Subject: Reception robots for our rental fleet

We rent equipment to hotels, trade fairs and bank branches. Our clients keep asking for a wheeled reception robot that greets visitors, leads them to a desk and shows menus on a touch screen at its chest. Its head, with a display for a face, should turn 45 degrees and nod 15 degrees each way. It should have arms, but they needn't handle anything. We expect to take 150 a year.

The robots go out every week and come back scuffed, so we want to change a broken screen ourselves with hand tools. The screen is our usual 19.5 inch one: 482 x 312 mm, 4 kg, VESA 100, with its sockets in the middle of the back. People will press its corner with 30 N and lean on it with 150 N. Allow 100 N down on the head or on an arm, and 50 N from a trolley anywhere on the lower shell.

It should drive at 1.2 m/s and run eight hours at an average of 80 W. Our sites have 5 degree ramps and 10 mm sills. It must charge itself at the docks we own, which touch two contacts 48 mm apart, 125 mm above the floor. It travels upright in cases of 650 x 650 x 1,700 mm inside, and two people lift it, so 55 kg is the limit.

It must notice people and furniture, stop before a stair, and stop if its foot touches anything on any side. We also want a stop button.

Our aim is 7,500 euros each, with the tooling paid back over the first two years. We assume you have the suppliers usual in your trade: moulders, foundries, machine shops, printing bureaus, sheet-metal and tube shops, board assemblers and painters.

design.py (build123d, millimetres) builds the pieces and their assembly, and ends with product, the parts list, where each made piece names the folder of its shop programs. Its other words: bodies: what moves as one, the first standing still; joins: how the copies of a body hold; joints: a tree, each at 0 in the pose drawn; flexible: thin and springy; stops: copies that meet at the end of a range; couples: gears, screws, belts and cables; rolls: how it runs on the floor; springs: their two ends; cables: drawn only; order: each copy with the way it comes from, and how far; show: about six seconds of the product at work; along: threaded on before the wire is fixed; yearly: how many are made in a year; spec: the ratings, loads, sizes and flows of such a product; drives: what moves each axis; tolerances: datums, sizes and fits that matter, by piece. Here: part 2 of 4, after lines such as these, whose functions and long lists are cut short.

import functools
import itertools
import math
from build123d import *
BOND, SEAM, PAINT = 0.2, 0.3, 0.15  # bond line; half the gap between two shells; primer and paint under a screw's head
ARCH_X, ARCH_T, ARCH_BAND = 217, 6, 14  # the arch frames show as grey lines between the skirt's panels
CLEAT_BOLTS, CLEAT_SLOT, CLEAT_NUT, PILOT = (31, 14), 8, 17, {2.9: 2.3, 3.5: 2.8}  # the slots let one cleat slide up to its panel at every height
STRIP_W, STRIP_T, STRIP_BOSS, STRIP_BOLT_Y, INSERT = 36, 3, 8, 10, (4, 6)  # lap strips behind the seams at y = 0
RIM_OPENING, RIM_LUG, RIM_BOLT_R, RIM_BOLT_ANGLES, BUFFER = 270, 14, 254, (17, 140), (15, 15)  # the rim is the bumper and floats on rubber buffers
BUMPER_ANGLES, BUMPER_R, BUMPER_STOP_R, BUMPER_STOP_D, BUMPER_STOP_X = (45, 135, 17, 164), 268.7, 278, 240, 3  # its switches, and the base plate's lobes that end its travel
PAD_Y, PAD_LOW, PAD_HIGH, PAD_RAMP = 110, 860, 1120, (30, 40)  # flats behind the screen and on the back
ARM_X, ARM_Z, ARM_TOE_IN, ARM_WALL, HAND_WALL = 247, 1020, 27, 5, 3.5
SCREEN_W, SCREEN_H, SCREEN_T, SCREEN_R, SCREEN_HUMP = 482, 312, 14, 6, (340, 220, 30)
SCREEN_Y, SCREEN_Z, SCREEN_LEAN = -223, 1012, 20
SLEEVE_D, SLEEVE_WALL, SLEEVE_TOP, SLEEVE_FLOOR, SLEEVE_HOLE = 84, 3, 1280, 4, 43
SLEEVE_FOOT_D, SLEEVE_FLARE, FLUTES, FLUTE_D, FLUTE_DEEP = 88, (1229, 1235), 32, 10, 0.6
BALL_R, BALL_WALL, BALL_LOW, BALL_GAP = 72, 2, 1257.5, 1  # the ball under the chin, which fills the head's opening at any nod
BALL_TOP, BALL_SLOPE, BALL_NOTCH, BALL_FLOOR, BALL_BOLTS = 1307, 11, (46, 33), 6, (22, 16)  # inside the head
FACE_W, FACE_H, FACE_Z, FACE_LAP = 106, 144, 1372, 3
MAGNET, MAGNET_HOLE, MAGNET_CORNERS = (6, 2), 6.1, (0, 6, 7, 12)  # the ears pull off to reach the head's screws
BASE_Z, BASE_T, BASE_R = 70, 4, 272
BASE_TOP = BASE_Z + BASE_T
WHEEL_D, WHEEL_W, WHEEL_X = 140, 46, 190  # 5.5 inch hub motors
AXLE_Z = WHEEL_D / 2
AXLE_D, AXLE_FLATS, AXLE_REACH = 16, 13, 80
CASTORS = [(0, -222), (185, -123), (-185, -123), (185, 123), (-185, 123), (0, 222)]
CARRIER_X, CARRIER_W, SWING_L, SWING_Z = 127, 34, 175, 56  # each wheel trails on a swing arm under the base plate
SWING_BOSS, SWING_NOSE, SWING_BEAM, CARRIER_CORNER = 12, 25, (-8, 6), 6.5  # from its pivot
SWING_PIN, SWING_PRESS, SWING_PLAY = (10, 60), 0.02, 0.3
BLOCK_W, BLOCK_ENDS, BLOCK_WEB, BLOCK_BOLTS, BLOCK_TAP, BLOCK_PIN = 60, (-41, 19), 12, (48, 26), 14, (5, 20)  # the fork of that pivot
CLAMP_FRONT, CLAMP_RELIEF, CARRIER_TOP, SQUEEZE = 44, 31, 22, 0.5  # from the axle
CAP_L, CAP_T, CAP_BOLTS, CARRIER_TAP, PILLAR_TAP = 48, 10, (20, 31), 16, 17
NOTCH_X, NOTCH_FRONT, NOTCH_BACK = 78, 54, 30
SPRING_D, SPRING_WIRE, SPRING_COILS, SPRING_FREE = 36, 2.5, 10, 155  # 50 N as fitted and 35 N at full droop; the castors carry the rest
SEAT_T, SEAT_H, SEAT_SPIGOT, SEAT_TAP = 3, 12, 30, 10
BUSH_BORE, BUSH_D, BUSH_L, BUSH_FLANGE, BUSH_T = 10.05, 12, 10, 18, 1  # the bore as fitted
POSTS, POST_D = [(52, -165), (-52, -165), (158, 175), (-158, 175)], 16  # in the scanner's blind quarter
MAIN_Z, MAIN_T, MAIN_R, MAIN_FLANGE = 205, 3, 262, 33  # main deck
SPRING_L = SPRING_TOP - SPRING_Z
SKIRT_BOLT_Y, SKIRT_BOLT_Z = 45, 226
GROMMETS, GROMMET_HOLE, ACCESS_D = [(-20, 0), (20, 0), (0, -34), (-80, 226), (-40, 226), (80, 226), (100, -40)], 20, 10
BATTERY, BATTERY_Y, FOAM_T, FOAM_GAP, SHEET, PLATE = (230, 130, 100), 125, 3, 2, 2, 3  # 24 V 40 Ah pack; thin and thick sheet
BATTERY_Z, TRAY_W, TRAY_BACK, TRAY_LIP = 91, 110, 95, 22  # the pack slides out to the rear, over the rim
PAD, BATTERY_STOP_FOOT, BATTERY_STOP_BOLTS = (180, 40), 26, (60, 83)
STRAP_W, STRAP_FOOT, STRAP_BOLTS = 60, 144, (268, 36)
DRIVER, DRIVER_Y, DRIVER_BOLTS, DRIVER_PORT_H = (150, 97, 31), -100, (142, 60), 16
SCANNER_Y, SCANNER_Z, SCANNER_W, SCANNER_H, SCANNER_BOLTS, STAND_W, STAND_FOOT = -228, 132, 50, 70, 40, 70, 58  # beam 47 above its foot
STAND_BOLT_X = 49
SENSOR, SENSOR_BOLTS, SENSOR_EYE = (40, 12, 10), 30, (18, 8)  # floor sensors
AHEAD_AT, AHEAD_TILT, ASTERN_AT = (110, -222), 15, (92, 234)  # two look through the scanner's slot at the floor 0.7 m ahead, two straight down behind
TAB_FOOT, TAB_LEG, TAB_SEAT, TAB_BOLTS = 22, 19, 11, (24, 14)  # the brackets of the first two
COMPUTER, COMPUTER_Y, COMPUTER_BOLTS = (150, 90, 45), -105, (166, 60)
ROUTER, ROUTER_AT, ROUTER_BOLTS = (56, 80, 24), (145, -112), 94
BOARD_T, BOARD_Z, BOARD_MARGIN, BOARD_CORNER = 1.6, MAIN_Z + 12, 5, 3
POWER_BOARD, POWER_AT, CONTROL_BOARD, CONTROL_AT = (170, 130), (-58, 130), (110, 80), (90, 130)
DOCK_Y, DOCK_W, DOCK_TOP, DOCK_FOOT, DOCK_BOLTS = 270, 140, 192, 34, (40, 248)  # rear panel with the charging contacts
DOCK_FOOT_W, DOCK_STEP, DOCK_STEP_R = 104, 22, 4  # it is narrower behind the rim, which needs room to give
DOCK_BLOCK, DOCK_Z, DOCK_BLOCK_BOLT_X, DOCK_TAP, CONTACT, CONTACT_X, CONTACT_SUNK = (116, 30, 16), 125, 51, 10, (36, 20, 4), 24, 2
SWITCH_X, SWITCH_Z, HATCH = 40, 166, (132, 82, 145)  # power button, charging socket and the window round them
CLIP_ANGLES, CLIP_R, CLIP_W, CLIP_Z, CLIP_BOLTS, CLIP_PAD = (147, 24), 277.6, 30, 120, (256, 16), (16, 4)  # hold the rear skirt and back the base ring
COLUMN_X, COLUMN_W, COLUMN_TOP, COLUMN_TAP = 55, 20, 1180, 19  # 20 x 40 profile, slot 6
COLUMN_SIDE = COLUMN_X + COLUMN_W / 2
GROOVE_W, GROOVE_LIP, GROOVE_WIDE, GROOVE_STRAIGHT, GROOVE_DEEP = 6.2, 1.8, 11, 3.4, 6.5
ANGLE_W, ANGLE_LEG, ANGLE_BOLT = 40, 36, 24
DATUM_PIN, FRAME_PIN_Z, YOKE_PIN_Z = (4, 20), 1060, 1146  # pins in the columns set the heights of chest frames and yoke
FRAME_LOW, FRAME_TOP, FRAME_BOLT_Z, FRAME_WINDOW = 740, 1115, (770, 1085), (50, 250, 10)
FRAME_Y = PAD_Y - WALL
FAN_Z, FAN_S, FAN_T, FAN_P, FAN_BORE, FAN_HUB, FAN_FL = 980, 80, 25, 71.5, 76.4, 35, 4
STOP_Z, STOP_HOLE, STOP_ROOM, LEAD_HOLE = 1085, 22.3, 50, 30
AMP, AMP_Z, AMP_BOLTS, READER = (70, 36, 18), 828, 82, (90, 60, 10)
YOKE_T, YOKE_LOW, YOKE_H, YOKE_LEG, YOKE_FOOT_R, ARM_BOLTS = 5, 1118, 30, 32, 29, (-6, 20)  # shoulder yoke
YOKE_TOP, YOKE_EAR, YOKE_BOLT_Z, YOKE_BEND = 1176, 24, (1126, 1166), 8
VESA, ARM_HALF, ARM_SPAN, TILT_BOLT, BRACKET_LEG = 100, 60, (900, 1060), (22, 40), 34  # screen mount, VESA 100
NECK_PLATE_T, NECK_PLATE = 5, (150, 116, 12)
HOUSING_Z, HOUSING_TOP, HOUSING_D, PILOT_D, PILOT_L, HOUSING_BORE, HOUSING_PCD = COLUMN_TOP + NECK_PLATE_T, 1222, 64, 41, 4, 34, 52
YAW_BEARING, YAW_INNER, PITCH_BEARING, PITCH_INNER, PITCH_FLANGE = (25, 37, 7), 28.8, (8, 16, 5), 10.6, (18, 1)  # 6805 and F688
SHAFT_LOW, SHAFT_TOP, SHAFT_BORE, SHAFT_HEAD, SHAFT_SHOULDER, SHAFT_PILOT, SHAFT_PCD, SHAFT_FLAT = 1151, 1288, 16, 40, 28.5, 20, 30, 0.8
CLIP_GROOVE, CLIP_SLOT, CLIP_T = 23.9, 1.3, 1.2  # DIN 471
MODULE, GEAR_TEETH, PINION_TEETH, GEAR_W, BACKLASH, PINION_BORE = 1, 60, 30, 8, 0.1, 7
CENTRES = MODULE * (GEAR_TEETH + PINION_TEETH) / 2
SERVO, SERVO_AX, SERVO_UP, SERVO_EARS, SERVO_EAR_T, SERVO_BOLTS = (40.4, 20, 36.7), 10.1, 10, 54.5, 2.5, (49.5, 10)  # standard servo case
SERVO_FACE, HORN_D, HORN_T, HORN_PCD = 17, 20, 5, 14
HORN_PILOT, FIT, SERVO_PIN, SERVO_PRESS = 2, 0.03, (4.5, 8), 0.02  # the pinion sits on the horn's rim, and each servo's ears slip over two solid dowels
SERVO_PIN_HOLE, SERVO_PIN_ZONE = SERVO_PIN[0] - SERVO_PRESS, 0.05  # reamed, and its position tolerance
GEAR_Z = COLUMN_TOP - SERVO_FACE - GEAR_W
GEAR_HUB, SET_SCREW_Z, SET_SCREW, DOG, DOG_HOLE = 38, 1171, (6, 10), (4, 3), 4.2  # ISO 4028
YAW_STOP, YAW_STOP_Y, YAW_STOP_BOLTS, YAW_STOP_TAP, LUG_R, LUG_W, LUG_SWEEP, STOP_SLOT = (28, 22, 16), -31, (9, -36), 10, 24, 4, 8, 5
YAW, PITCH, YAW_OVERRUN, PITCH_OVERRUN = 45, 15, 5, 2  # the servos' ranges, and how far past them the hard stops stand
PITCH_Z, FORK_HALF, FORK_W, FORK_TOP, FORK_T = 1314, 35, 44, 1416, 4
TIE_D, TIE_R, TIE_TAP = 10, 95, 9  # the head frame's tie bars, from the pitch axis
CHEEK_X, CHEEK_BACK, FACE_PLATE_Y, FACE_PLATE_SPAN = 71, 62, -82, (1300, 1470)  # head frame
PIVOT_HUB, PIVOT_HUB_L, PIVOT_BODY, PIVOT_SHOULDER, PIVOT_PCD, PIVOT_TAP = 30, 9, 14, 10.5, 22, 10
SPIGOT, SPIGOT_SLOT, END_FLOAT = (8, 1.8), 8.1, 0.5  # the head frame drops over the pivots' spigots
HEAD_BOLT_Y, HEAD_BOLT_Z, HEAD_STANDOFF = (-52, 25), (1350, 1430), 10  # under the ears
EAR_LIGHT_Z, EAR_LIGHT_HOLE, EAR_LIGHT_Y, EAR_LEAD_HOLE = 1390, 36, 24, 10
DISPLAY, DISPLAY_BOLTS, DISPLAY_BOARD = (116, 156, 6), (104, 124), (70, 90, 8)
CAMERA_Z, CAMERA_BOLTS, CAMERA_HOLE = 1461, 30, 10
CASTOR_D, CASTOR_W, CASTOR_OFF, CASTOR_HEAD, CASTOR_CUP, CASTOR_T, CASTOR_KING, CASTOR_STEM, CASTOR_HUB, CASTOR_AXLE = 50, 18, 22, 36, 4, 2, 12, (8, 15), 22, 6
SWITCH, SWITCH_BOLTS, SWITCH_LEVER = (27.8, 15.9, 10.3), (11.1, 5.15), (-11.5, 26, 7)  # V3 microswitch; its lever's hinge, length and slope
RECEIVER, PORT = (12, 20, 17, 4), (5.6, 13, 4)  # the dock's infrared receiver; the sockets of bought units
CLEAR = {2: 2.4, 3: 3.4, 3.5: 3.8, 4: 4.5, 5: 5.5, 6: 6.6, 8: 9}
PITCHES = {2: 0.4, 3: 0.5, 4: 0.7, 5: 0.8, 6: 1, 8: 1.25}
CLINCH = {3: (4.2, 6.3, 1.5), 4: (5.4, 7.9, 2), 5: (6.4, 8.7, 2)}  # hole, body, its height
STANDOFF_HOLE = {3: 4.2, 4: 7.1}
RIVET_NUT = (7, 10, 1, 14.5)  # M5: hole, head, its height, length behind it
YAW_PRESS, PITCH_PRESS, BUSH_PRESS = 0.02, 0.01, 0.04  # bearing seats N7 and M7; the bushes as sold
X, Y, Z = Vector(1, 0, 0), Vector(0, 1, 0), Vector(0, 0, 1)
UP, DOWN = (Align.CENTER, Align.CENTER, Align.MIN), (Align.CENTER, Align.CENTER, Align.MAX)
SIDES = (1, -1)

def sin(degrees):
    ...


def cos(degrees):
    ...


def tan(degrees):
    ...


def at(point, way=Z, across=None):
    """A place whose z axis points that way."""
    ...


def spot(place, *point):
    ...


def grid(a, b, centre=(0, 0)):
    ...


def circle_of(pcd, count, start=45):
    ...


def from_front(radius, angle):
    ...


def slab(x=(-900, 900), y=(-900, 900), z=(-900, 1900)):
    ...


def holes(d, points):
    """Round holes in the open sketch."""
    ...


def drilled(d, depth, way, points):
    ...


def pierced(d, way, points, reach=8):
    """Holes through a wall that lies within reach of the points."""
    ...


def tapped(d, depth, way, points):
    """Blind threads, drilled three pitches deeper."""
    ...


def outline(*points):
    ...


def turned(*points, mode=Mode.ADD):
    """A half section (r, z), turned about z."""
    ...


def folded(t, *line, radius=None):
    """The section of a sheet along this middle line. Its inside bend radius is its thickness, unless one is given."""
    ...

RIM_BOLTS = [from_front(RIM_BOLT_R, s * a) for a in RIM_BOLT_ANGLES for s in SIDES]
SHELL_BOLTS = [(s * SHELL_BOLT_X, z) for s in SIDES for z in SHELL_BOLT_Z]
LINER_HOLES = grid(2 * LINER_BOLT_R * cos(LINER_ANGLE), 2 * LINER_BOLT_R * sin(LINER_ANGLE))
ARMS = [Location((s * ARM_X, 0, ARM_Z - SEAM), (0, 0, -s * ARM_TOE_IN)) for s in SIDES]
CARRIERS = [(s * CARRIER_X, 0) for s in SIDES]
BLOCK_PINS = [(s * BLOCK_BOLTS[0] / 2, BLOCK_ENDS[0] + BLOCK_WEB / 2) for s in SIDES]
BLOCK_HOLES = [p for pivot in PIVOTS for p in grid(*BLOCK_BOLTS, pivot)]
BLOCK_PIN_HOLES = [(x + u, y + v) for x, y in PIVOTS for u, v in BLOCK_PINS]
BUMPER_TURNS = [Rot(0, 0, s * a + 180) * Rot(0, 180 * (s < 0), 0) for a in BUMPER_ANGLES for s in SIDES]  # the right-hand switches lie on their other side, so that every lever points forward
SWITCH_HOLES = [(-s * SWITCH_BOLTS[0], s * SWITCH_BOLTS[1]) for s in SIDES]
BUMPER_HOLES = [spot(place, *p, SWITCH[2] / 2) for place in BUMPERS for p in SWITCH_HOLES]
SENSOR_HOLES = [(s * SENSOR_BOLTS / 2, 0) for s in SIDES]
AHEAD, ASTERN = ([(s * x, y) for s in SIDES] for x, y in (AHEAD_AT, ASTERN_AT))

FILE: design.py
TAB_HOLES = [(x + s * TAB_BOLTS[0] / 2, y + TAB_BOLTS[1]) for x, y in AHEAD for s in SIDES]
BATTERY_STOP_HOLES = [(s * BATTERY_STOP_BOLTS[0], BATTERY_STOP_BOLTS[1]) for s in SIDES]
COLUMN_BOLTS = grid(2 * COLUMN_X, COLUMN_W)
CLIPS = [Rot(0, 0, s * a + 180) * Pos(0, 0, BASE_TOP) for a in CLIP_ANGLES for s in SIDES]
CLIP_FEET = [spot(clip, s * CLIP_BOLTS[1] / 2, CLIP_BOLTS[0], 0) for clip in CLIPS for s in SIDES]
STRAP_HOLES = grid(*STRAP_BOLTS, (0, BATTERY_Y))
DRIVER_HOLES = grid(*DRIVER_BOLTS, (0, DRIVER_Y))
STAND_HOLES = [(s * STAND_BOLT_X, SCANNER_Y) for s in SIDES]
DOCK_HOLES = [(s * DOCK_BOLTS[0], DOCK_BOLTS[1]) for s in SIDES]
ANGLE_HOLES = grid(2 * (COLUMN_SIDE + ANGLE_BOLT), COLUMN_W)
CASE_HOLES = grid(*COMPUTER_BOLTS, (0, COMPUTER_Y)) + [(ROUTER_AT[0], ROUTER_AT[1] + s * ROUTER_BOLTS / 2) for s in SIDES]


def board_holes(size, centre=(0, 0)):
    """At the corners, and halfway along each long edge."""
    long, wide = (side - 2 * BOARD_MARGIN for side in size)
    return grid(long, wide, centre) + grid(0, wide, centre)[:2] * (long > 110) + grid(long, 0, centre)[::2] * (wide > 110)


BOARD_HOLES = board_holes(POWER_BOARD, POWER_AT) + board_holes(CONTROL_BOARD, CONTROL_AT)


def make_base_plate():
    with BuildPart() as plate:
        with BuildSketch():
            Circle(BASE_R)
            with Locations(*[spot(turn, BUMPER_STOP_X, BUMPER_STOP_R - BUMPER_STOP_D / 2) for turn in BUMPER_TURNS]):
                Circle(BUMPER_STOP_D / 2)
            with Locations(*[(s * WHEEL_X, 0) for s in SIDES]):
                RectangleRounded(WHEEL_W + 9, WHEEL_D + 12, 8, mode=Mode.SUBTRACT)
            with Locations(*[(s * (NOTCH_X + WHEEL_X) / 2, (NOTCH_BACK - NOTCH_FRONT) / 2) for s in SIDES]):
                RectangleRounded(WHEEL_X - NOTCH_X, NOTCH_FRONT + NOTCH_BACK, 8, mode=Mode.SUBTRACT)
            with Locations(*ASTERN):
                RectangleRounded(SENSOR_EYE[0] + 2, SENSOR_EYE[1] + 2, 3, mode=Mode.SUBTRACT)
            holes(CLEAR[CASTOR_STEM[0]], CASTORS)
            holes(CLEAR[6], POSTS)
            holes(CLEAR[5], COLUMN_BOLTS + BLOCK_HOLES)
            holes(BLOCK_PIN[0], BLOCK_PIN_HOLES)
            holes(4, STRAP_HOLES + DOCK_HOLES + RIM_BOLTS + DRIVER_HOLES + STAND_HOLES + [(p.X, p.Y) for p in CLIP_FEET])
            holes(3, [(p.X, p.Y) for p in BUMPER_HOLES] + [(x + u, y) for x, y in ASTERN for u, _ in SENSOR_HOLES])
        extrude(amount=BASE_T)
    return plate.part


def pillar(d, length, screw=6, deep=PILLAR_TAP):
    """A round bar, chamfered and tapped at both ends."""
    with BuildPart() as bar:
        Cylinder(d / 2, length, align=UP)
        chamfer(bar.edges().filter_by(GeomType.CIRCLE), 0.5)
        tapped(screw, deep, Z, [(0, 0, 0)])
        tapped(screw, deep, -Z, [(0, 0, length)])
    return bar.part


def make_deck_post():
    return pillar(POST_D, MAIN_Z - BASE_TOP)


def make_spring():
    with BuildPart() as spring:
        Cylinder(SPRING_D / 2, SPRING_L, align=UP)
        Cylinder(SPRING_D / 2 - SPRING_WIRE, SPRING_L, align=UP, mode=Mode.SUBTRACT)
    return spring.part


AXLE_UP, PLATE_UP, BUMP_REACH = AXLE_Z - SWING_Z, BASE_Z - SWING_Z, SWING_L - NOTCH_FRONT
CLAMP_LOW, CLAMP_TOP = AXLE_UP + SQUEEZE - AXLE_FLATS / 2, AXLE_UP + CARRIER_TOP
DROOP = math.degrees(math.asin(PLATE_UP / math.hypot(SWING_NOSE, SWING_BOSS)) - math.atan2(SWING_BOSS, SWING_NOSE))  # the nose meets the base plate with the wheel 14 down
BUMP = math.degrees(math.atan2(PLATE_UP, BUMP_REACH) - math.asin(SWING_BEAM[1] / math.hypot(PLATE_UP, BUMP_REACH)))  # the beam meets it with the wheel 11 up
BLOCK_GAP = CARRIER_W + 2 * BUSH_T + SWING_PLAY


def carrier_side():
    r, (low, high), front, relief, back = SWING_BOSS, SWING_BEAM, SWING_L - CLAMP_FRONT, SWING_L - CLAMP_RELIEF, SWING_L + CAP_L / 2
    corners = [(r, r), (2 * r, high), (front, high), (front, CLAMP_TOP), (relief, CLAMP_LOW), (relief, low), (2 * r, low), (r, -r), (-r, -r), (-SWING_NOSE, 0)]
    with BuildSketch() as side:
        add(outline((-SWING_NOSE, r), *corners[:4], (back, CLAMP_TOP), (back, CLAMP_LOW), *corners[4:]))
        fillet([v for v in side.vertices() if -SWING_NOSE < v.X < back], CARRIER_CORNER)
    return Plane.YZ * side.sketch


@functools.cache
def make_wheel_carrier():
    """A swing arm, with its origin on the pivot. Its rear end reaches through the base plate, takes the axle's flats and carries the spring."""
    with BuildPart() as carrier:
        extrude(carrier_side(), CARRIER_W / 2, both=True)
        pierced(BUSH_D, X, [(0, 0, 0)], CARRIER_W)
        chamfer(carrier.edges().filter_by(GeomType.CIRCLE).filter_by(lambda e: e.is_closed), 0.4)
        with Locations((0, SWING_L, AXLE_UP + AXLE_FLATS / 2)):
            Box(CARRIER_W, AXLE_D + 0.1, AXLE_FLATS, align=DOWN, mode=Mode.SUBTRACT)
        tapped(6, CARRIER_TAP, Z, [(*p, CLAMP_LOW) for p in grid(*CAP_BOLTS, (0, SWING_L))])
        tapped(5, SEAT_TAP, -Z, [(0, SWING_L, CLAMP_TOP)])
    return carrier.part


def block_plan():
    front, back = BLOCK_ENDS
    with BuildSketch() as plan:
        with Locations((0, front)):
            RectangleRounded(BLOCK_W, back - front, 3, align=(Align.CENTER, Align.MIN))
        with Locations((0, front + BLOCK_WEB)):
            RectangleRounded(BLOCK_GAP, 2 * (back - front), CARRIER_CORNER, align=(Align.CENTER, Align.MIN), mode=Mode.SUBTRACT)
    return plan.sketch


@functools.cache
def make_pivot_block():
    """A fork under the base plate, with its origin on the pivot; the pin is pressed through both cheeks."""
    with BuildPart() as block:
        extrude(Plane.XY.offset(PLATE_UP) * block_plan(), PLATE_UP + SWING_BOSS, dir=-Z)
        pierced(SWING_PIN[0] - SWING_PRESS, X, [(0, 0, 0)], BLOCK_W)
        tapped(5, BLOCK_TAP, -Z, [(*p, PLATE_UP) for p in grid(*BLOCK_BOLTS)])
        pierced(BLOCK_PIN[0], Z, [(*p, 0) for p in BLOCK_PINS], BLOCK_W)
    return block.part


SEAT_OUTSIDE = [(SEAT_SPIGOT / 2 - 1.5, SEAT_H), (SEAT_SPIGOT / 2, SEAT_H - 1.5), (SEAT_SPIGOT / 2, SEAT_T), (SPRING_D / 2, SEAT_T), (SPRING_D / 2, 0)]


@functools.cache
def make_spring_seat():
    with BuildPart() as seat:
        turned((CLEAR[5] / 2, SEAT_H), *SEAT_OUTSIDE, (CLEAR[5] / 2, 0))
    return seat.part


def make_axle_cap():
    """Squeezes the axle's flats."""
    with BuildPart() as cap:
        with BuildSketch():
            RectangleRounded(CARRIER_W, CAP_L, 4)
            holes(CLEAR[6], grid(*CAP_BOLTS))
        extrude(amount=CAP_T)
    return cap.part


def hat(half, foot, high, wide, y=0):
    """A sheet bridge: half its outside width, the reach of its feet, its height, its width and its middle."""
    x, top, low = half - SHEET / 2, high - SHEET / 2, SHEET / 2
    extrude(Plane.XZ.offset(-y) * folded(SHEET, (-foot, low), (-x, low), (-x, top), (x, top), (x, low), (foot, low)), wide / 2, both=True)


TRAY_H = BATTERY_Z - BASE_TOP


def make_battery_tray():
    y, top = -BATTERY[1] / 2 - SHEET / 2, TRAY_H - SHEET / 2
    with BuildPart() as tray:
        hat(BATTERY[0] / 2, STRAP_FOOT, TRAY_H, TRAY_W)
        extrude(Plane.YZ * folded(SHEET, (y, TRAY_H + TRAY_LIP), (y, top), (TRAY_BACK, top)), PAD[0] / 2, both=True)
        pierced(CLEAR[4], Z, [(*p, 0) for p in grid(*STRAP_BOLTS)])
        pierced(CLINCH[4][0], Z, [(*p, TRAY_H) for p in BATTERY_STOP_HOLES])
    return tray.part


def make_battery_stop():
    """Presses the pack against the tray's lip."""
    y = BATTERY[1] / 2 + FOAM_GAP + SHEET / 2
    with BuildPart() as stop:
        extrude(Plane.YZ * folded(SHEET, (y, PAD[1] + 3 * SHEET), (y, SHEET / 2), (y + BATTERY_STOP_FOOT, SHEET / 2)), PAD[0] / 2, both=True)
        pierced(CLEAR[4], Z, [(*p, 0) for p in BATTERY_STOP_HOLES])
    return stop.part


def make_battery_strap():
    """A tunnel that stays in place; the pack slides through it."""
    with BuildPart() as strap:
        hat(BATTERY[0] / 2 + SHEET + 0.5, STRAP_FOOT, TRAY_H + BATTERY[2] + FOAM_GAP, STRAP_W)
        pierced(CLEAR[4], Z, [(*p, 0) for p in grid(*STRAP_BOLTS)])
    return strap.part


def make_battery_pad():
    """Strap and stop squeeze it by a third."""
    with BuildPart() as pad:
        with BuildSketch():
            RectangleRounded(*PAD, 5)
        extrude(amount=FOAM_T)
    return pad.part


def make_scanner_stand():
    with BuildPart() as stand:
        hat(STAND_W / 2, STAND_FOOT, SCANNER_Z - BASE_TOP, SCANNER_W + 4)
        pierced(CLEAR[4], Z, [(s * STAND_BOLT_X, 0, 0) for s in SIDES])
        pierced(CLEAR[3], Z, [(*p, SCANNER_Z - BASE_TOP) for p in grid(SCANNER_BOLTS, SCANNER_BOLTS)])
    return stand.part


SENSOR_SEAT = Pos(0, 0, -SHEET / 2) * Rot(90 + AHEAD_TILT, 0, 0) * Pos(0, -TAB_SEAT, SHEET / 2)


@functools.cache
def make_sensor_bracket():
    """Hangs under the main deck (z = 0), above the scanner's beam."""
    top = -SHEET / 2
    with BuildPart() as bracket:
        extrude(Plane.YZ * folded(SHEET, (TAB_FOOT, top), (0, top), (TAB_LEG * sin(AHEAD_TILT), top - TAB_LEG * cos(AHEAD_TILT))), SENSOR[0] / 2, both=True)
        pierced(3, Z, [(s * TAB_BOLTS[0] / 2, TAB_BOLTS[1], 0) for s in SIDES], 3)
        with Locations(*[SENSOR_SEAT * Pos(*p) for p in SENSOR_HOLES]):
            Cylinder(3 / 2, 3 * SHEET, mode=Mode.SUBTRACT)
    return bracket.part


def make_dock_panel():
    y, low = DOCK_Y - SHEET / 2, BASE_TOP + SHEET / 2
    with BuildPart() as panel:
        extrude(Plane.YZ * folded(SHEET, (DOCK_Y - DOCK_FOOT, low), (y, low), (y, DOCK_TOP)), DOCK_W / 2, both=True)
        with BuildSketch(Plane.XZ.offset(-DOCK_Y)):
            with Locations(*[(s * DOCK_W / 2, BASE_TOP) for s in SIDES]):
                RectangleRounded(DOCK_W - DOCK_FOOT_W, 2 * DOCK_STEP, DOCK_STEP_R)
        extrude(amount=DOCK_FOOT, mode=Mode.SUBTRACT)
        pierced(CLEAR[4], Z, [(*p, BASE_TOP) for p in DOCK_HOLES])
        pierced(19.2, Y, [(-SWITCH_X, DOCK_Y, SWITCH_Z)])  # 19 mm push button
        pierced(16.2, Y, [(SWITCH_X, DOCK_Y, SWITCH_Z)])  # GX16 socket
        pierced(RECEIVER[0] + 0.2, Y, [(0, DOCK_Y, SWITCH_Z)])
        pierced(18, Y, [(s * CONTACT_X, DOCK_Y, DOCK_Z) for s in SIDES])
        pierced(CLEAR[4], Y, [(s * DOCK_BLOCK_BOLT_X, DOCK_Y, DOCK_Z) for s in SIDES])
    return panel.part


def contact_pockets():
    with BuildSketch(Plane.XY.offset(DOCK_BLOCK[2])) as sketch:
        with GridLocations(2 * CONTACT_X, 0, 2, 1):
            RectangleRounded(CONTACT[0] + 0.4, CONTACT[1] + 0.4, 4.2)
    return sketch.sketch


def make_dock_block():
    with BuildPart() as block:
        with BuildSketch():
            RectangleRounded(*DOCK_BLOCK[:2], 5)
            holes(CLEAR[4], [(s * CONTACT_X, 0) for s in SIDES])
        extrude(amount=DOCK_BLOCK[2])
        extrude(contact_pockets(), -CONTACT_SUNK, mode=Mode.SUBTRACT)
        tapped(4, DOCK_TAP, Z, [(s * DOCK_BLOCK_BOLT_X, 0, 0) for s in SIDES])
    return block.part


def make_dock_contact():
    with BuildPart() as contact:
        with BuildSketch():
            RectangleRounded(*CONTACT[:2], 4)
        extrude(amount=CONTACT[2])
        with Locations((0, 0, CONTACT[2])):
            CounterSinkHole(CLEAR[4] / 2, 4.5, counter_sink_angle=90)
    return contact.part


def make_skirt_clip():
    y, z = CLIP_R - SHEET / 2, CLIP_Z - BASE_TOP
    with BuildPart() as clip:
        extrude(Plane.YZ * folded(SHEET, (CLIP_BOLTS[0] - 8, SHEET / 2), (y, SHEET / 2), (y, z + 10)), CLIP_W / 2, both=True)
        pierced(CLEAR[4], Z, [(s * CLIP_BOLTS[1] / 2, CLIP_BOLTS[0], 0) for s in SIDES])
        pierced(STANDOFF_HOLE[4], Y, [(0, y, z)])
    return clip.part


def make_main_deck():
    x = ARCH_X - MAIN_T / 2
    flat = ARCH_X - 2 * MAIN_T
    access = DOCK_HOLES + DRIVER_HOLES + [(u, BATTERY_Y + v) for u, v in BATTERY_STOP_HOLES]  # a driver reaches the screws of dock panel, motor driver and battery stop
    with BuildPart() as deck:
        with BuildSketch():
            Circle(MAIN_R)
            Rectangle(2 * flat, 2 * MAIN_R + 2, mode=Mode.INTERSECT)
        extrude(amount=MAIN_T)
        extrude(Plane.XZ * folded(MAIN_T, (-x, MAIN_FLANGE), (-x, MAIN_T / 2), (x, MAIN_T / 2), (x, MAIN_FLANGE)), math.sqrt(MAIN_R ** 2 - flat ** 2), both=True)
        with BuildSketch():
            with GridLocations(2 * COLUMN_X, 0, 2, 1):
                RectangleRounded(COLUMN_W + 1, 2 * COLUMN_W + 1, 1.5)
        extrude(amount=MAIN_T, mode=Mode.SUBTRACT)
        for d, points in ((CLEAR[6], POSTS), (GROMMET_HOLE, GROMMETS), (CLINCH[5][0], ANGLE_HOLES + CARRIERS), (CLINCH[4][0], CASE_HOLES), (STANDOFF_HOLE[3], BOARD_HOLES), (CLEAR[3], TAB_HOLES), (ACCESS_D, access)):
            pierced(d, Z, [(*p, 0) for p in points])
        pierced(CLEAR[5], X, [(*p, SKIRT_BOLT_Z - MAIN_Z) for p in grid(2 * x, 2 * SKIRT_BOLT_Y)])
    return deck.part


def bare_board(size):
    with BuildPart() as board:
        with BuildSketch():
            RectangleRounded(*size, BOARD_CORNER)
            holes(3.2, board_holes(size))
        extrude(amount=BOARD_T)
    return board.part


def make_power_board():
    return bare_board(POWER_BOARD)


def make_control_board():
    return bare_board(CONTROL_BOARD)


# ================================================================ column and chest
def column_section():
    half, cell = GROOVE_WIDE / 2, COLUMN_W / 2
    floor = half - (GROOVE_DEEP - GROOVE_STRAIGHT)
    groove = [(GROOVE_W / 2, 1), (GROOVE_W / 2, -GROOVE_LIP), (half, -GROOVE_LIP), (half, -GROOVE_STRAIGHT), (floor, -GROOVE_DEEP)]
    void = [(cell - GROOVE_LIP, cell - half - GROOVE_LIP), (cell - GROOVE_STRAIGHT - 1, cell - half - GROOVE_LIP), (floor - 0.5, GROOVE_DEEP - 0.2)]
    with BuildSketch() as section:
        RectangleRounded(COLUMN_W, 2 * COLUMN_W, 1.5)
        with Locations(*[Location((s * cell, y), -90 * s) for s in SIDES for y in (cell, -cell)], Location((0, COLUMN_W), 0), Location((0, -COLUMN_W), 180)):
            add(outline(*groove[::-1], *[(-x, y) for x, y in groove]), mode=Mode.SUBTRACT)
        half_void = void + [(-x, y) for x, y in void[::-1]]
        add(outline(*half_void, *[(-x, -y) for x, y in half_void]), mode=Mode.SUBTRACT)
        holes(5 - PITCHES[5], [(0, s * cell) for s in SIDES])
    return section.sketch


def datum_pins(side):
    """The outer ends of a column's pins, which stand in its grooves and reach through its cores."""
    return [at((side * (COLUMN_SIDE + PLATE), y * COLUMN_W / 2, FRAME_PIN_Z), side * X, Z) for y in SIDES] + [at((side * COLUMN_X, -COLUMN_W - YOKE_T, YOKE_PIN_Z), -Y, Z)]


COLUMN_PINS = [Pos(-COLUMN_X, 0, -BASE_TOP) * place for place in datum_pins(1)]


@functools.cache
def make_column():
    length = COLUMN_TOP - BASE_TOP
    with BuildPart() as column:
        extrude(column_section(), length, dir=Z)
        drilled(5, COLUMN_TAP, Z, [(0, s * COLUMN_W / 2, 0) for s in SIDES])
        drilled(5, COLUMN_TAP, -Z, [(0, s * COLUMN_W / 2, length) for s in SIDES])
        with Locations(*COLUMN_PINS):
            Cylinder(DATUM_PIN[0] / 2, DATUM_PIN[1] + 1, align=DOWN, mode=Mode.SUBTRACT)
    return column.part


def make_column_angle():
    with BuildPart() as angle:
        extrude(Plane.XZ * folded(PLATE, (PLATE / 2, ANGLE_LEG), (PLATE / 2, PLATE / 2), (ANGLE_LEG, PLATE / 2)), ANGLE_W / 2, both=True)
        pierced(CLEAR[5], Z, [(ANGLE_BOLT, s * COLUMN_W / 2, 0) for s in SIDES])
        pierced(CLEAR[5], X, [(0, s * COLUMN_W / 2, ANGLE_BOLT) for s in SIDES])
    return angle.part


AMP_HOLES = [(s * AMP_BOLTS / 2, AMP_Z) for s in SIDES]
FAN_HOLES = grid(FAN_P, FAN_P, (0, FAN_Z))


@functools.cache
def make_chest_frame():
    """One piece serves front (amplifier, screen) and back (fan, stop button)."""
    x, y = COLUMN_SIDE + PLATE / 2, PLATE / 2 - FRAME_Y
    with BuildPart() as frame:
        extrude(Plane.XY.offset(FRAME_LOW) * folded(PLATE, (-x, -1), (-x, y), (x, y), (x, -1)), FRAME_TOP - FRAME_LOW, dir=Z)
        with BuildSketch(Plane.YZ):
            with Locations((-FRAME_Y / 2, (FRAME_LOW + FRAME_TOP) / 2)):
                RectangleRounded(*FRAME_WINDOW)
            holes_in_legs = [(-COLUMN_W / 2, z) for z in FRAME_BOLT_Z]
            with Locations(*holes_in_legs):
                Circle(CLEAR[5] / 2)
            with Locations((0, FRAME_PIN_Z)):
                SlotCenterToCenter(COLUMN_W + 1, DATUM_PIN[0] + 0.2)
            add(outline((0, FRAME_PIN_Z - DATUM_PIN[0]), (0, FRAME_PIN_Z + DATUM_PIN[0]), (-DATUM_PIN[0] - 1, FRAME_PIN_Z)))
        extrude(amount=2 * x, both=True, mode=Mode.SUBTRACT)
        for d, points in ((3, AMP_HOLES + FAN_HOLES), (FAN_BORE, [(0, FAN_Z)]), (STOP_ROOM, [(0, STOP_Z)]), (CLINCH[5][0], SHELL_BOLTS)):
            pierced(d, Y, [(u, y, z) for u, z in points])
    return frame.part


ARM_HOLES = [spot(arm, 0, y, 0) for arm in ARMS for y in ARM_BOLTS]
YOKE_BOLTS = [(s * COLUMN_X, z) for s in SIDES for z in YOKE_BOLT_Z]


def make_shoulder_yoke():
    """Reaches down inside both upper arms and carries the forearms on its two feet."""
    y, foot = -COLUMN_W - YOKE_T / 2, ARM_Z - SEAM + RIVET_NUT[2] + YOKE_T / 2
    outer, inner = ARM_X + YOKE_LEG / 2, ARM_X - YOKE_LEG / 2
    with BuildPart() as yoke:
        extrude(Plane.YZ * folded(YOKE_T, (y, YOKE_TOP), (y, foot), (YOKE_FOOT_R + 1, foot), radius=YOKE_BEND), outer, both=True)
        with BuildSketch(Plane.XZ) as front:
            with Locations((0, YOKE_LOW + YOKE_H)):
                RectangleRounded(2 * outer, 400, YOKE_H + 15, align=(Align.CENTER, Align.MAX))
            with Locations((0, YOKE_LOW)):
                RectangleRounded(2 * inner, 400, 12, align=(Align.CENTER, Align.MAX), mode=Mode.SUBTRACT)
            with Locations(*[(s * COLUMN_X, YOKE_TOP) for s in SIDES]):
                RectangleRounded(YOKE_EAR, YOKE_TOP - YOKE_LOW, 8, align=(Align.CENTER, Align.MAX))
            holes(CLEAR[5], YOKE_BOLTS)
            holes(DATUM_PIN[0] + 0.2, [(s * COLUMN_X, YOKE_PIN_Z) for s in SIDES])
        extrude(amount=50, both=True, mode=Mode.INTERSECT)
        with BuildSketch():
            Rectangle(2 * outer, 50, align=(Align.CENTER, Align.MAX))
            with GridLocations(2 * ARM_X, 0, 2, 1):
                Circle(YOKE_FOOT_R)
        extrude(amount=YOKE_TOP, mode=Mode.INTERSECT)
        pierced(CLEAR[5], Z, ARM_HOLES)
    return yoke.part


SCREEN = Location((0, SCREEN_Y, SCREEN_Z), (-SCREEN_LEAN, 0, 0))
SCREEN_BACK = SCREEN_HUMP[2]
TILT_HOLES = [(SCREEN_BACK + TILT_BOLT[0], s * TILT_BOLT[1]) for s in SIDES]


def make_screen_arm():
    """Clamps the torso's front to the chest frame and holds the screen at its lean."""
    x, y = ARM_HALF - PLATE / 2, -PAD_Y - PLATE / 2
    tips = [spot(SCREEN, 0, SCREEN_BACK + 10, s * (TILT_BOLT[1] + 12)) for s in SIDES]
    root = -PAD_Y - 2 * PLATE - 4
    with BuildPart() as arm:
        extrude(Plane.XY.offset(ARM_SPAN[0]) * folded(PLATE, (-x, SCREEN_Y), (-x, y), (x, y), (x, SCREEN_Y)), ARM_SPAN[1] - ARM_SPAN[0], dir=Z)
        with BuildSketch(Plane.YZ) as side:
            add(outline((0, ARM_SPAN[0]), (0, ARM_SPAN[1]), (root, ARM_SPAN[1]), *[(p.Y, p.Z) for p in tips], (root, ARM_SPAN[0])))
            fillet(side.vertices().sort_by(Axis.X)[:2], 8)
        extrude(amount=ARM_HALF, both=True, mode=Mode.INTERSECT)
        pierced(CLINCH[5][0], X, [spot(SCREEN, s * x, *p) for s in SIDES for p in TILT_HOLES])
        pierced(CLEAR[5], Y, [(u, y, z) for u, z in SHELL_BOLTS])
        pierced(LEAD_HOLE + 6, Y, [(0, y, FAN_Z)])
    return arm.part

def make_screen_bracket():
    """VESA 100, in the screen's own frame."""
    x, y = ARM_HALF + BOND + SHEET / 2, SCREEN_BACK + SHEET / 2
    with BuildPart() as bracket:
        extrude(folded(SHEET, (-x, SCREEN_BACK + BRACKET_LEG), (-x, y), (x, y), (x, SCREEN_BACK + BRACKET_LEG)), VESA / 2 + 12, both=True)
        fillet(bracket.edges().filter_by(Axis.X).group_by(Axis.Y)[-1], 8)
        pierced(CLEAR[4], Y, [(u, y, z) for u, z in grid(VESA, VESA)])
        pierced(2 * LEAD_HOLE, Y, [(0, y, 0)])
        pierced(CLEAR[5], X, [(s * x, *p) for s in SIDES for p in TILT_HOLES])
    return bracket.part


# ================================================================ neck and head frame
SERVO_MID = SERVO_AX - SERVO[0] / 2
YAW_SERVO = at((0, CENTRES, COLUMN_TOP), -Z)
PITCH_SERVO = at((FORK_HALF, 0, PITCH_Z + CENTRES), X, -Z)
SERVO_HOLES = grid(*SERVO_BOLTS, (SERVO_MID, 0))
SERVO_PINS, SERVO_SCREWS = SERVO_HOLES[::3], SERVO_HOLES[1:3]
HOUSING_HOLES, SLEEVE_HOLES, SHAFT_HOLES = circle_of(HOUSING_PCD, 4), circle_of(HOUSING_PCD, 3, 30), circle_of(SHAFT_PCD, 4)
PIVOT_HOLES, HORN_HOLES = circle_of(PIVOT_PCD, 3, 90), circle_of(HORN_PCD, 4)
BALL_HOLES = [(s * BALL_BOLTS[0], s * BALL_BOLTS[1]) for s in SIDES]
YAW_STOP_HOLES = [(s * YAW_STOP_BOLTS[0], YAW_STOP_BOLTS[1]) for s in SIDES]
LIGHT_LEAD = (0, -(SLEEVE_D / 2 - SLEEVE_WALL - 4))


def servo_seat(place, deep):
    with Locations(place * Pos(SERVO_MID, 0)):
        Box(SERVO[0] + 0.6, SERVO[1] + 0.6, 2 * deep + 2, mode=Mode.SUBTRACT)
    for d, points in ((4, SERVO_SCREWS), (SERVO_PIN_HOLE, SERVO_PINS)):
        with Locations(*[place * Pos(*p) for p in points]):
            Cylinder(d / 2, 2 * deep + 2, mode=Mode.SUBTRACT)


def make_neck_plate():
    with BuildPart() as plate:
        with BuildSketch():
            with Locations((0, NECK_PLATE[2])):
                RectangleRounded(*NECK_PLATE[:2], 12)
            holes(PILOT_D + FIT, [(0, 0)])
            holes(4, LINER_HOLES)
            holes(CLEAR[4], HOUSING_HOLES)
            holes(CLEAR[5], COLUMN_BOLTS + YAW_STOP_HOLES)
        extrude(amount=NECK_PLATE_T)
        servo_seat(Pos(0, 0, -COLUMN_TOP) * YAW_SERVO, NECK_PLATE_T)
    return plate.part


HOUSING_H = HOUSING_TOP - HOUSING_Z
HOUSING_OUTSIDE = [(PILOT_D / 2 - 0.5, -PILOT_L), (PILOT_D / 2, 0.5 - PILOT_L), (PILOT_D / 2, 0), (HOUSING_D / 2 - 0.5, 0), (HOUSING_D / 2, 0.5), (HOUSING_D / 2, HOUSING_H - 0.5), (HOUSING_D / 2 - 0.5, HOUSING_H)]


def bearing_seat(mouth, way):
    r, deep = (YAW_BEARING[1] - YAW_PRESS) / 2, YAW_BEARING[2]
    return [(r + 0.4, mouth), (r, mouth + 0.4 * way), (r, mouth + deep * way), (HOUSING_BORE / 2, mouth + deep * way)]


def make_neck_housing():
    with BuildPart() as housing:
        turned(*HOUSING_OUTSIDE, *bearing_seat(HOUSING_H, -1), *bearing_seat(-PILOT_L, 1)[::-1])
        tapped(4, 10, Z, [(*p, 0) for p in HOUSING_HOLES])
        tapped(3, 9, -Z, [(*p, HOUSING_H) for p in SLEEVE_HOLES])
    return housing.part


SHAFT_R, SHAFT_END = YAW_BEARING[0] / 2, SHAFT_TOP + FORK_T - 0.5
SHAFT_LOWER = [(SHAFT_R - 0.5, SHAFT_LOW), (SHAFT_R, SHAFT_LOW + 0.5), (SHAFT_R, HOUSING_TOP), (SHAFT_SHOULDER / 2, HOUSING_TOP), (SHAFT_SHOULDER / 2, HOUSING_TOP + 2), (SHAFT_HEAD / 2 - 0.5, HOUSING_TOP + 2), (SHAFT_HEAD / 2, HOUSING_TOP + 2.5)]
SHAFT_UPPER = [(SHAFT_HEAD / 2, SHAFT_TOP - 0.5), (SHAFT_HEAD / 2 - 0.5, SHAFT_TOP), (SHAFT_PILOT / 2, SHAFT_TOP), (SHAFT_PILOT / 2, SHAFT_END - 0.5), (SHAFT_PILOT / 2 - 0.5, SHAFT_END)]
FLAT_W = 10


def shaft_mouth(z, way):
    """Chamfered, so that the leads don't chafe."""
    return [(SHAFT_BORE / 2 + 0.8, z), (SHAFT_BORE / 2, z + 0.8 * way)]


def make_neck_shaft():
    with BuildPart() as shaft:
        turned(*SHAFT_LOWER, *SHAFT_UPPER, *shaft_mouth(SHAFT_END, -1), *shaft_mouth(SHAFT_LOW, 1)[::-1])
        with BuildSketch(Plane.XY.offset(GEAR_Z)):
            Circle(SHAFT_R + 1)
            Circle(CLIP_GROOVE / 2, mode=Mode.SUBTRACT)
        extrude(amount=-CLIP_SLOT, mode=Mode.SUBTRACT)
        with Locations((SHAFT_R, 0, SET_SCREW_Z)):
            Box(2 * SHAFT_FLAT, 2 * SHAFT_R, FLAT_W, mode=Mode.SUBTRACT)
        drilled(DOG_HOLE, SHAFT_R, X, [(0, 0, SET_SCREW_Z)])
        tapped(4, 10, -Z, [(*p, SHAFT_TOP) for p in SHAFT_HOLES])
    return shaft.part


def gear_outline(teeth):
    """Involute teeth, 20 degrees; one stands on +x."""
    pitch = MODULE * teeth / 2
    base, root, tip = pitch * cos(20), pitch - 1.25 * MODULE, pitch + MODULE

    def flank(r, middle, side):
        roll = math.acos(min(base / r, 1))
        angle = middle + side * ((math.pi * MODULE / 2 - BACKLASH) / (2 * pitch) + tan(20) - math.radians(20) - math.tan(roll) + roll)
        return (r * math.cos(angle), r * math.sin(angle))

    with BuildSketch() as sketch:
        with BuildLine():
            for middle, following in ((math.tau * k / teeth, math.tau * (k + 1) / teeth) for k in range(teeth)):
                ThreePointArc(*[flank(r, middle, -1) for r in (root, pitch, tip)])
                Line(flank(tip, middle, -1), flank(tip, middle, 1))
                ThreePointArc(*[flank(r, middle, 1) for r in (tip, pitch, root)])
                Line(flank(root, middle, 1), flank(root, following, -1))
        make_face()
    return sketch.sketch


PINION_RECESS = [((HORN_D + FIT) / 2 + 0.3, -HORN_PILOT), ((HORN_D + FIT) / 2, 0.3 - HORN_PILOT), ((HORN_D + FIT) / 2, 0)]


@functools.cache
def make_pinion():
    """The horn's face is at z = 0, and its rim centres the teeth."""
    with BuildPart() as pinion:
        extrude(Plane.XY.offset(-HORN_PILOT) * gear_outline(PINION_TEETH), GEAR_W + HORN_PILOT, dir=Z)
        turned((0, -HORN_PILOT), *PINION_RECESS, (0, 0), mode=Mode.SUBTRACT)
        drilled(PINION_BORE, GEAR_W, Z, [(0, 0, 0)])  # reaches the horn's screw
        drilled(CLEAR[3], GEAR_W, Z, [(*p, 0) for p in HORN_HOLES])
    return pinion.part


YAW_GEAR_H, YAW_GEAR_BORE = HOUSING_Z - PILOT_L - GEAR_Z, YAW_BEARING[0] + 0.04
YAW_HUB = [(GEAR_HUB / 2, GEAR_W), (GEAR_HUB / 2, YAW_GEAR_H - 2), (GEAR_HUB / 2 - 0.5, YAW_GEAR_H - 1.5), (SHAFT_SHOULDER / 2, YAW_GEAR_H - 1.5), (SHAFT_SHOULDER / 2, YAW_GEAR_H)]


def stop_arc(sweep, wide):
    with BuildSketch() as sketch:
        SlotArc(Edge.make_three_point_arc(*[from_front(LUG_R, a) for a in (-sweep, 0, sweep)]), wide)
    return sketch.sketch


def stop_slot():
    """The yaw stop's lug meets its ends just past the range."""
    return stop_arc(YAW + YAW_OVERRUN + LUG_SWEEP - math.degrees((STOP_SLOT - LUG_W) / 2 / LUG_R), STOP_SLOT)


def yaw_stop_plan():
    with BuildSketch() as sketch:
        with Locations((0, YAW_STOP_Y)):
            RectangleRounded(*YAW_STOP[:2], 3)
    return sketch.sketch


def make_yaw_stop():
    """Hangs under the neck plate (z = 0); its lug runs in the yaw gear's slot."""
    with BuildPart() as stop:
        extrude(yaw_stop_plan(), YAW_STOP[2], dir=-Z)
        extrude(stop_arc(LUG_SWEEP, LUG_W), YAW_STOP[2] + GEAR_W, dir=-Z)
        tapped(5, YAW_STOP_TAP, -Z, [(*p, 0) for p in YAW_STOP_HOLES])
    return stop.part


def make_yaw_gear():
    with BuildPart() as gear:
        extrude(gear_outline(GEAR_TEETH), GEAR_W, dir=Z)
        turned((0, GEAR_W), *YAW_HUB, (0, YAW_GEAR_H))
        drilled(YAW_GEAR_BORE, YAW_GEAR_H, Z, [(0, 0, 0)])
        chamfer(gear.edges().filter_by(GeomType.CIRCLE).group_by(Axis.Z)[-1].sort_by(SortBy.RADIUS)[0], 0.4)
        extrude(stop_slot(), GEAR_W, dir=Z, mode=Mode.SUBTRACT)
        drilled(SET_SCREW[0], GEAR_HUB, X, [(0, 0, SET_SCREW_Z - GEAR_Z)])
    return gear.part


PIVOT_SEAT = CHEEK_X - FORK_HALF - PITCH_FLANGE[1]
PIVOT_L, JOURNAL_R = PIVOT_SEAT + PITCH_BEARING[2] + 1, PITCH_BEARING[0] / 2
PITCH_TEETH_Z = CHEEK_X - FORK_HALF - SERVO_FACE - GEAR_W
PIVOT_FOOT = [(SPIGOT[0] / 2 - 0.3, -SPIGOT[1]), (SPIGOT[0] / 2, 0.3 - SPIGOT[1]), (SPIGOT[0] / 2, 0), (PIVOT_HUB / 2 - 1, 0), (PIVOT_HUB / 2, 1)]


def pivot_end(seat):
    return [(PIVOT_BODY / 2, seat - 1.5), (PIVOT_SHOULDER / 2, seat - 1.5), (PIVOT_SHOULDER / 2, seat), (JOURNAL_R, seat), (JOURNAL_R, PIVOT_L - 0.5), (JOURNAL_R - 0.5, PIVOT_L)]


def pivot(hub_length, seat):
    """From the head frame's cheek (z = 0) to the bearing in the fork."""
    turned((0, -SPIGOT[1]), *PIVOT_FOOT, (PIVOT_HUB / 2, hub_length), (PIVOT_BODY / 2, hub_length), *pivot_end(seat), (0, PIVOT_L))


def make_pitch_pivot():
    """Its shoulder stands off the bearing, so that the bent fork puts no end load on it."""
    with BuildPart() as pin:
        pivot(PIVOT_HUB_L, PIVOT_SEAT - END_FLOAT)
        tapped(5, PIVOT_TAP + SPIGOT[1], Z, [(0, 0, -SPIGOT[1])])
    return pin.part


def make_pitch_gear():
    with BuildPart() as gear:
        pivot(PITCH_TEETH_Z + GEAR_W, PIVOT_SEAT)
        extrude(Plane.XY.offset(PITCH_TEETH_Z) * gear_outline(GEAR_TEETH), GEAR_W, dir=Z)
        tapped(4, PIVOT_TAP, Z, [(*p, 0) for p in PIVOT_HOLES])
    return gear.part


def make_neck_fork():
    x, low = FORK_HALF - FORK_T / 2, SHAFT_TOP + FORK_T / 2
    with BuildPart() as fork:
        extrude(Plane.XZ * folded(FORK_T, (-x, PITCH_Z + 15), (-x, low), (x, low), (x, FORK_TOP)), FORK_W / 2, both=True)
        fillet([e for e in fork.edges().filter_by(Axis.X) if e.center().Z > PITCH_Z], 10)
        pierced(SHAFT_PILOT + 0.2, Z, [(0, 0, low)])
        pierced(CLEAR[4], Z, [(*p, low) for p in SHAFT_HOLES])
        pierced(CLEAR[3], Z, [(*p, low) for p in BALL_HOLES], FORK_T)
        pierced(PITCH_BEARING[1] - PITCH_PRESS, X, [(s * x, 0, PITCH_Z) for s in SIDES])
        servo_seat(PITCH_SERVO, FORK_T)
    return fork.part


SLEEVE_H, SLEEVE_R, FLUTE_LOW = SLEEVE_TOP - HOUSING_TOP, SLEEVE_D / 2, SLEEVE_FLARE[1] - HOUSING_TOP
SLEEVE_OUTSIDE = [(SLEEVE_FOOT_D / 2 - 0.5, 0), (SLEEVE_FOOT_D / 2, 0.5), (SLEEVE_FOOT_D / 2, SLEEVE_FLARE[0] - HOUSING_TOP), (SLEEVE_R, FLUTE_LOW), (SLEEVE_R, SLEEVE_H - 0.5), (SLEEVE_R - 0.5, SLEEVE_H)]
FLUTE_CENTRES = circle_of(SLEEVE_D + FLUTE_D - 2 * FLUTE_DEEP, FLUTES, 0)


def make_neck_sleeve():
    """Opal acrylic over the light ring; it also keeps dust from the bearings."""
    with BuildPart() as sleeve:
        turned((SLEEVE_HOLE / 2, 0), *SLEEVE_OUTSIDE, (SLEEVE_R - SLEEVE_WALL, SLEEVE_H), (SLEEVE_R - SLEEVE_WALL, SLEEVE_FLOOR), (SLEEVE_HOLE / 2, SLEEVE_FLOOR))
        drilled(FLUTE_D, SLEEVE_H, Z, [(*p, FLUTE_LOW + 1) for p in FLUTE_CENTRES])
        drilled(CLEAR[3], SLEEVE_FLOOR, Z, [(*p, 0) for p in SLEEVE_HOLES])
        drilled(5, SLEEVE_FLOOR, Z, [(*LIGHT_LEAD, 0)])
    return sleeve.part


def make_neck_ball():
    """Hangs under the fork, round the sleeve. The head's opening slides over it, so no gap opens for a finger."""
    bore, (notch_x, notch_r) = SLEEVE_R + BALL_GAP, BALL_NOTCH
    with BuildPart() as ball:
        with Locations((0, 0, PITCH_Z)):
            Sphere(BALL_R)
            Sphere(BALL_R - BALL_WALL, mode=Mode.SUBTRACT)
        with Locations((0, 0, SHAFT_TOP)):
            Cylinder(bore + BALL_WALL, SHAFT_TOP - BALL_LOW - 1, align=DOWN)
        drilled(2 * bore, BALL_R, -Z, [(0, 0, SHAFT_TOP - BALL_FLOOR)])
        split(bisect_by=Plane.XY.offset(BALL_LOW), keep=Keep.TOP)
        split(bisect_by=Plane((0, 0, BALL_TOP), z_dir=(0, -sin(BALL_SLOPE), cos(BALL_SLOPE))), keep=Keep.BOTTOM)
        for s in SIDES:
            drilled(2 * notch_r, BALL_R, s * X, [(s * notch_x, 0, PITCH_Z)])
        pierced(SHAFT_HEAD + 0.6, Z, [(0, 0, SHAFT_TOP)])
        pierced(PILOT[2.9], Z, [(*p, SHAFT_TOP) for p in BALL_HOLES])
    return ball.part


CHEEK_OUT = CHEEK_X + SHEET
GEAR_CHEEK, IDLE_CHEEK = (at((s * CHEEK_X, 0, PITCH_Z), -s * X, -s * Y) for s in SIDES)
HEAD_BOLTS = [(y, z) for y in HEAD_BOLT_Y for z in HEAD_BOLT_Z]
DISPLAY_HOLES = grid(*DISPLAY_BOLTS, (0, FACE_Z))
CAMERA_HOLES = [(s * CAMERA_BOLTS / 2, CAMERA_Z) for s in SIDES]
EAR_LEAD = (0, FORK_TOP + 13)
TIE_ANGLE = PITCH + PITCH_OVERRUN + math.degrees(math.asin((FORK_W + TIE_D) / 2 / TIE_R))
TIES = [(y * TIE_R * sin(TIE_ANGLE), PITCH_Z + TIE_R * cos(TIE_ANGLE)) for y in (-1, 1)]


def make_tie_bar():
    """Braces the head frame's cheeks, and stops the nod against the edge of the fork's tall leg."""
    return pillar(TIE_D, 2 * CHEEK_X, 4, TIE_TAP)


def make_head_frame():
    x, y = CHEEK_X + SHEET / 2, FACE_PLATE_Y + SHEET / 2
    low, high = FACE_PLATE_SPAN
    with BuildPart() as frame:
        extrude(Plane.XY.offset(low) * folded(SHEET, (-x, CHEEK_BACK), (-x, y), (x, y), (x, CHEEK_BACK)), high - low, dir=Z)
        fillet(frame.edges().filter_by(Axis.X).group_by(Axis.Y)[-1], 32)
        with BuildSketch(Plane.XZ.offset(-y)):
            with Locations((0, FACE_Z)):
                RectangleRounded(DISPLAY_BOARD[0] + 6, DISPLAY_BOARD[1] + 6, 3)
        extrude(amount=SHEET, both=True, mode=Mode.SUBTRACT)
        for d, points in ((CLEAR[3], DISPLAY_HOLES), (CLEAR[2], CAMERA_HOLES), (EAR_LEAD_HOLE, [(0, CAMERA_Z)])):
            pierced(d, Y, [(u, y, z) for u, z in points])
        for d, points in ((CLINCH[3][0], HEAD_BOLTS), (CLEAR[4], TIES), (EAR_LEAD_HOLE, [EAR_LEAD])):
            pierced(d, X, [(s * x, *p) for s in SIDES for p in points])
        pierced(CLEAR[4], X, [spot(GEAR_CHEEK, *p, 0) for p in PIVOT_HOLES])
        with BuildSketch(Plane.YZ):
            with Locations((0, low)):
                SlotCenterToCenter(2 * (PITCH_Z - low), SPIGOT_SLOT, rotation=90)
                Rectangle(SPIGOT_SLOT + 1, SPIGOT_SLOT + 1, rotation=45)
        extrude(amount=CHEEK_OUT, both=True, mode=Mode.SUBTRACT)
    return frame.part


# ================================================================ bought parts
def shank(d, length):
    with BuildPart() as body:
        Cylinder(d / 2, length, align=DOWN)
        chamfer(body.edges().sort_by(Axis.Z)[0], 0.1 * d)
    return body.part


def hexagon(across, height, z=0):
    with BuildPart() as body:
        with BuildSketch(Plane.XY.offset(z)):
            RegularPolygon(across / 2, 6, major_radius=False)
        extrude(amount=height)
    return body.part


@functools.cache
def make_cap_screw(d, length):
    """ISO 4762."""
    head, key = {2: (3.8, 1.5), 3: (5.5, 2.5), 4: (7, 3), 5: (8.5, 4), 6: (10, 5)}[d]
    with BuildPart() as screw:
        Cylinder(head / 2, d, align=UP)
        add(shank(d, length))
        add(hexagon(key, d, 0.45 * d), mode=Mode.SUBTRACT)
    return screw.part


@functools.cache
def make_button_screw(d, length):
    """ISO 7380."""
    head, high, key = 1.9 * d, 0.55 * d, {3: 2, 4: 2.5, 5: 3}[d]
    with BuildPart() as screw:
        turned((0, 0), (head / 2, 0), (head / 2, 0.15 * high), (0.42 * head, 0.55 * high), (0.25 * head, high), (0, high))
        add(shank(d, length))
        add(hexagon(key, d, 0.3 * high), mode=Mode.SUBTRACT)
    return screw.part


@functools.cache
def make_tapping_screw(d, length):
    """ISO 7049."""
    head, high = 1.9 * d, 0.83 * d
    with BuildPart() as screw:
        turned((0, -length), (0.1 * d, -length), (d / 2, 0.8 * d - length), (d / 2, 0), (head / 2, 0), (head / 2, 0.5 * high), (0.34 * head, high), (0, high))
        with Locations((0, 0, high)):
            for turn in (0, 90):
                Box(d, 0.2 * d, 0.6 * high, rotation=(0, 0, turn), align=DOWN, mode=Mode.SUBTRACT)
    return screw.part


def make_flange_screw(d, length):
    """ISO 7380-2."""
    with BuildPart() as screw:
        add(make_button_screw(d, length))
        Cylinder(1.18 * d, 0.16 * d, align=UP)
    return screw.part


def make_contact_screw():
    """ISO 10642 M4 x 25."""
    with BuildPart() as screw:
        turned((0, 0), (4.48, 0), (2, -2.48), (2, -25), (0, -25))
        add(hexagon(2.5, -1.8), mode=Mode.SUBTRACT)
    return screw.part


def make_rivet_nut():
    hole, head, high, long = RIVET_NUT
    with BuildPart() as nut:
        turned((2.8, high), (head / 2, high), (head / 2, 0), (hole / 2, 0), (hole / 2, 0.4 - long), (hole / 2 - 0.4, -long), (2.5, -long), (2.5, -9), (2.8, -9))
    return nut.part


def make_set_screw():
    """ISO 4028: its dog enters the shaft's wall, and its shoulder bears on the flat."""
    with BuildPart() as screw:
        add(shank(SET_SCREW[0], SET_SCREW[1] - DOG[1]))
        Cylinder(DOG[0] / 2, SET_SCREW[1], align=DOWN)
        add(hexagon(3, -3.5), mode=Mode.SUBTRACT)
    return screw.part


def make_dowel(d, length):
    with BuildPart() as pin:
        Cylinder(d / 2, length, align=UP)
        chamfer(pin.edges().filter_by(GeomType.CIRCLE), 0.1 * d)
    return pin.part


@functools.cache
def make_spring_pin(d, length):
    """ISO 8752, as it sits in its hole; it runs down from z = 0."""
    with BuildPart() as pin:
        turned((0.3 * d, 0), (0.4 * d, 0), (d / 2, -0.2 * d), (d / 2, 0.2 * d - length), (0.4 * d, -length), (0.3 * d, -length))
        add(slab((0, d), (-0.06 * d, 0.06 * d)), mode=Mode.SUBTRACT)
    return pin.part


def make_magnet():
    with BuildPart() as magnet:
        Cylinder(MAGNET[0] / 2, MAGNET[1], align=UP)
        chamfer(magnet.edges().filter_by(GeomType.CIRCLE), 0.15)
    return magnet.part


def make_nut(d, across, height, z=0):
    with BuildPart() as nut:
        add(hexagon(across, height, z))
        drilled(d, height, Z, [(0, 0, z)])
    return nut.part


def make_lock_nut(d, across, height, top):
    """ISO 10511."""
    with BuildPart() as nut:
        add(make_nut(d, across, height))
        turned((d / 2, height), (0.47 * across, height), (0.4 * across, top), (d / 2, top))
    return nut.part


def make_ring(bore, outside, height):
    """Washers, bearing rings and pressed-in standoffs."""
    with BuildPart() as ring:
        turned((bore / 2, 0), (outside / 2, 0), (outside / 2, height), (bore / 2, height))
    return ring.part


@functools.cache
def make_insert():
    """M3, set hot; it runs down from z = 0."""
    with BuildPart() as insert:
        Cylinder(INSERT[0] / 2, INSERT[1], align=DOWN)
        drilled(3, INSERT[1], -Z, [(0, 0, 0)])
    return insert.part


def make_clinch_nut(d):
    hole, body, high = CLINCH[d]
    with BuildPart() as nut:
        turned((d / 2, -0.9), (hole / 2, -0.9), (hole / 2, 0), (body / 2, 0), (body / 2, high), (d / 2, high))
    return nut.part


@functools.cache
def make_standoff(d, across, length, stud, deep=None):
    with BuildPart() as standoff:
        add([hexagon(across, length), shank(d, stud)])
        drilled(d, deep or stud, -Z, [(0, 0, length)])
    return standoff.part


@functools.cache
def make_slot_nut():
    """Slides along x in a 6 mm slot, and stays where it is put by a sprung ball on the slot's floor; the profile's face is at z = 0."""
    half = [(2.9, -0.8), (2.9, -GROOVE_LIP), (4.8, -GROOVE_LIP), (4.8, -3.8), (3.7, -4.9)]
    with BuildPart() as nut:
        extrude(Plane.YZ.offset(-5) * outline(*half, *[(-y, z) for y, z in half[::-1]]), 13, dir=X)
        with Locations((5.5, 0, 2 - GROOVE_DEEP)):
            Sphere(2)
        pierced(5, Z, [(0, 0, 0)])
    return nut.part


@functools.cache
def make_buffer():
    """Rubber between two steel plates; a stud points down from z = 0, and the top is tapped."""
    with BuildPart() as buffer:
        Cylinder(BUFFER[0] / 2, BUFFER[1], align=UP)
        add(shank(4, 10))
        drilled(4, 4, -Z, [(0, 0, BUFFER[1])])
    return buffer.part


def make_clip_pad():
    with BuildPart() as pad:
        Cone(0.42 * CLIP_PAD[0], CLIP_PAD[0] / 2, CLIP_PAD[1], align=DOWN)
    return pad.part


@functools.cache
def make_switch_body():
    """Lies on its side, with its lever toward +y."""
    long, high, thick = SWITCH
    with BuildPart() as body:
        with BuildSketch():
            RectangleRounded(long, high, 1)
            holes(3.1, SWITCH_HOLES)
        extrude(amount=thick)
        with Locations((-9, -high / 2, thick / 2)):
            Box(0.5, 8, 4.8, align=(Align.CENTER, Align.MAX, Align.CENTER))
        with Locations(*[(long / 2, y, thick / 2) for y in (4.5, -1.5)]):
            Box(8, 0.5, 4.8, align=(Align.MIN, Align.CENTER, Align.CENTER))
    return body.part


@functools.cache
def make_switch_lever():
    hinge, long, slope = SWITCH_LEVER
    with BuildPart() as lever:
        with Locations((hinge, SWITCH[1] / 2, SWITCH[2] / 2)):
            Box(2, 1.2, 4.4, align=(Align.CENTER, Align.MIN, Align.CENTER))
            with Locations(Location((0, 0.7, 0), slope)):
                Box(long, 0.5, 4.4, align=(Align.MIN, Align.MIN, Align.CENTER))
    return lever.part


@functools.cache
def make_floor_sensor():
    """Looks along +z."""
    with BuildPart() as sensor:
        case(SENSOR, 2)
        with BuildSketch(Plane.XY.offset(SENSOR[2])):
            SlotOverall(*SENSOR_EYE)
        extrude(amount=-1, mode=Mode.SUBTRACT)
        drilled(CLEAR[3], SENSOR[2], Z, [(*p, 0) for p in SENSOR_HOLES])
    return sensor.part


def make_receiver():
    d, long, head, high = RECEIVER
    with BuildPart() as body:
        turned((0, -long), (d / 2, -long), (d / 2, 0), (head / 2, 0), (head / 2, high), (0, high))
        fillet(body.edges().sort_by(Axis.Z)[-1], high - 1)
    return body.part
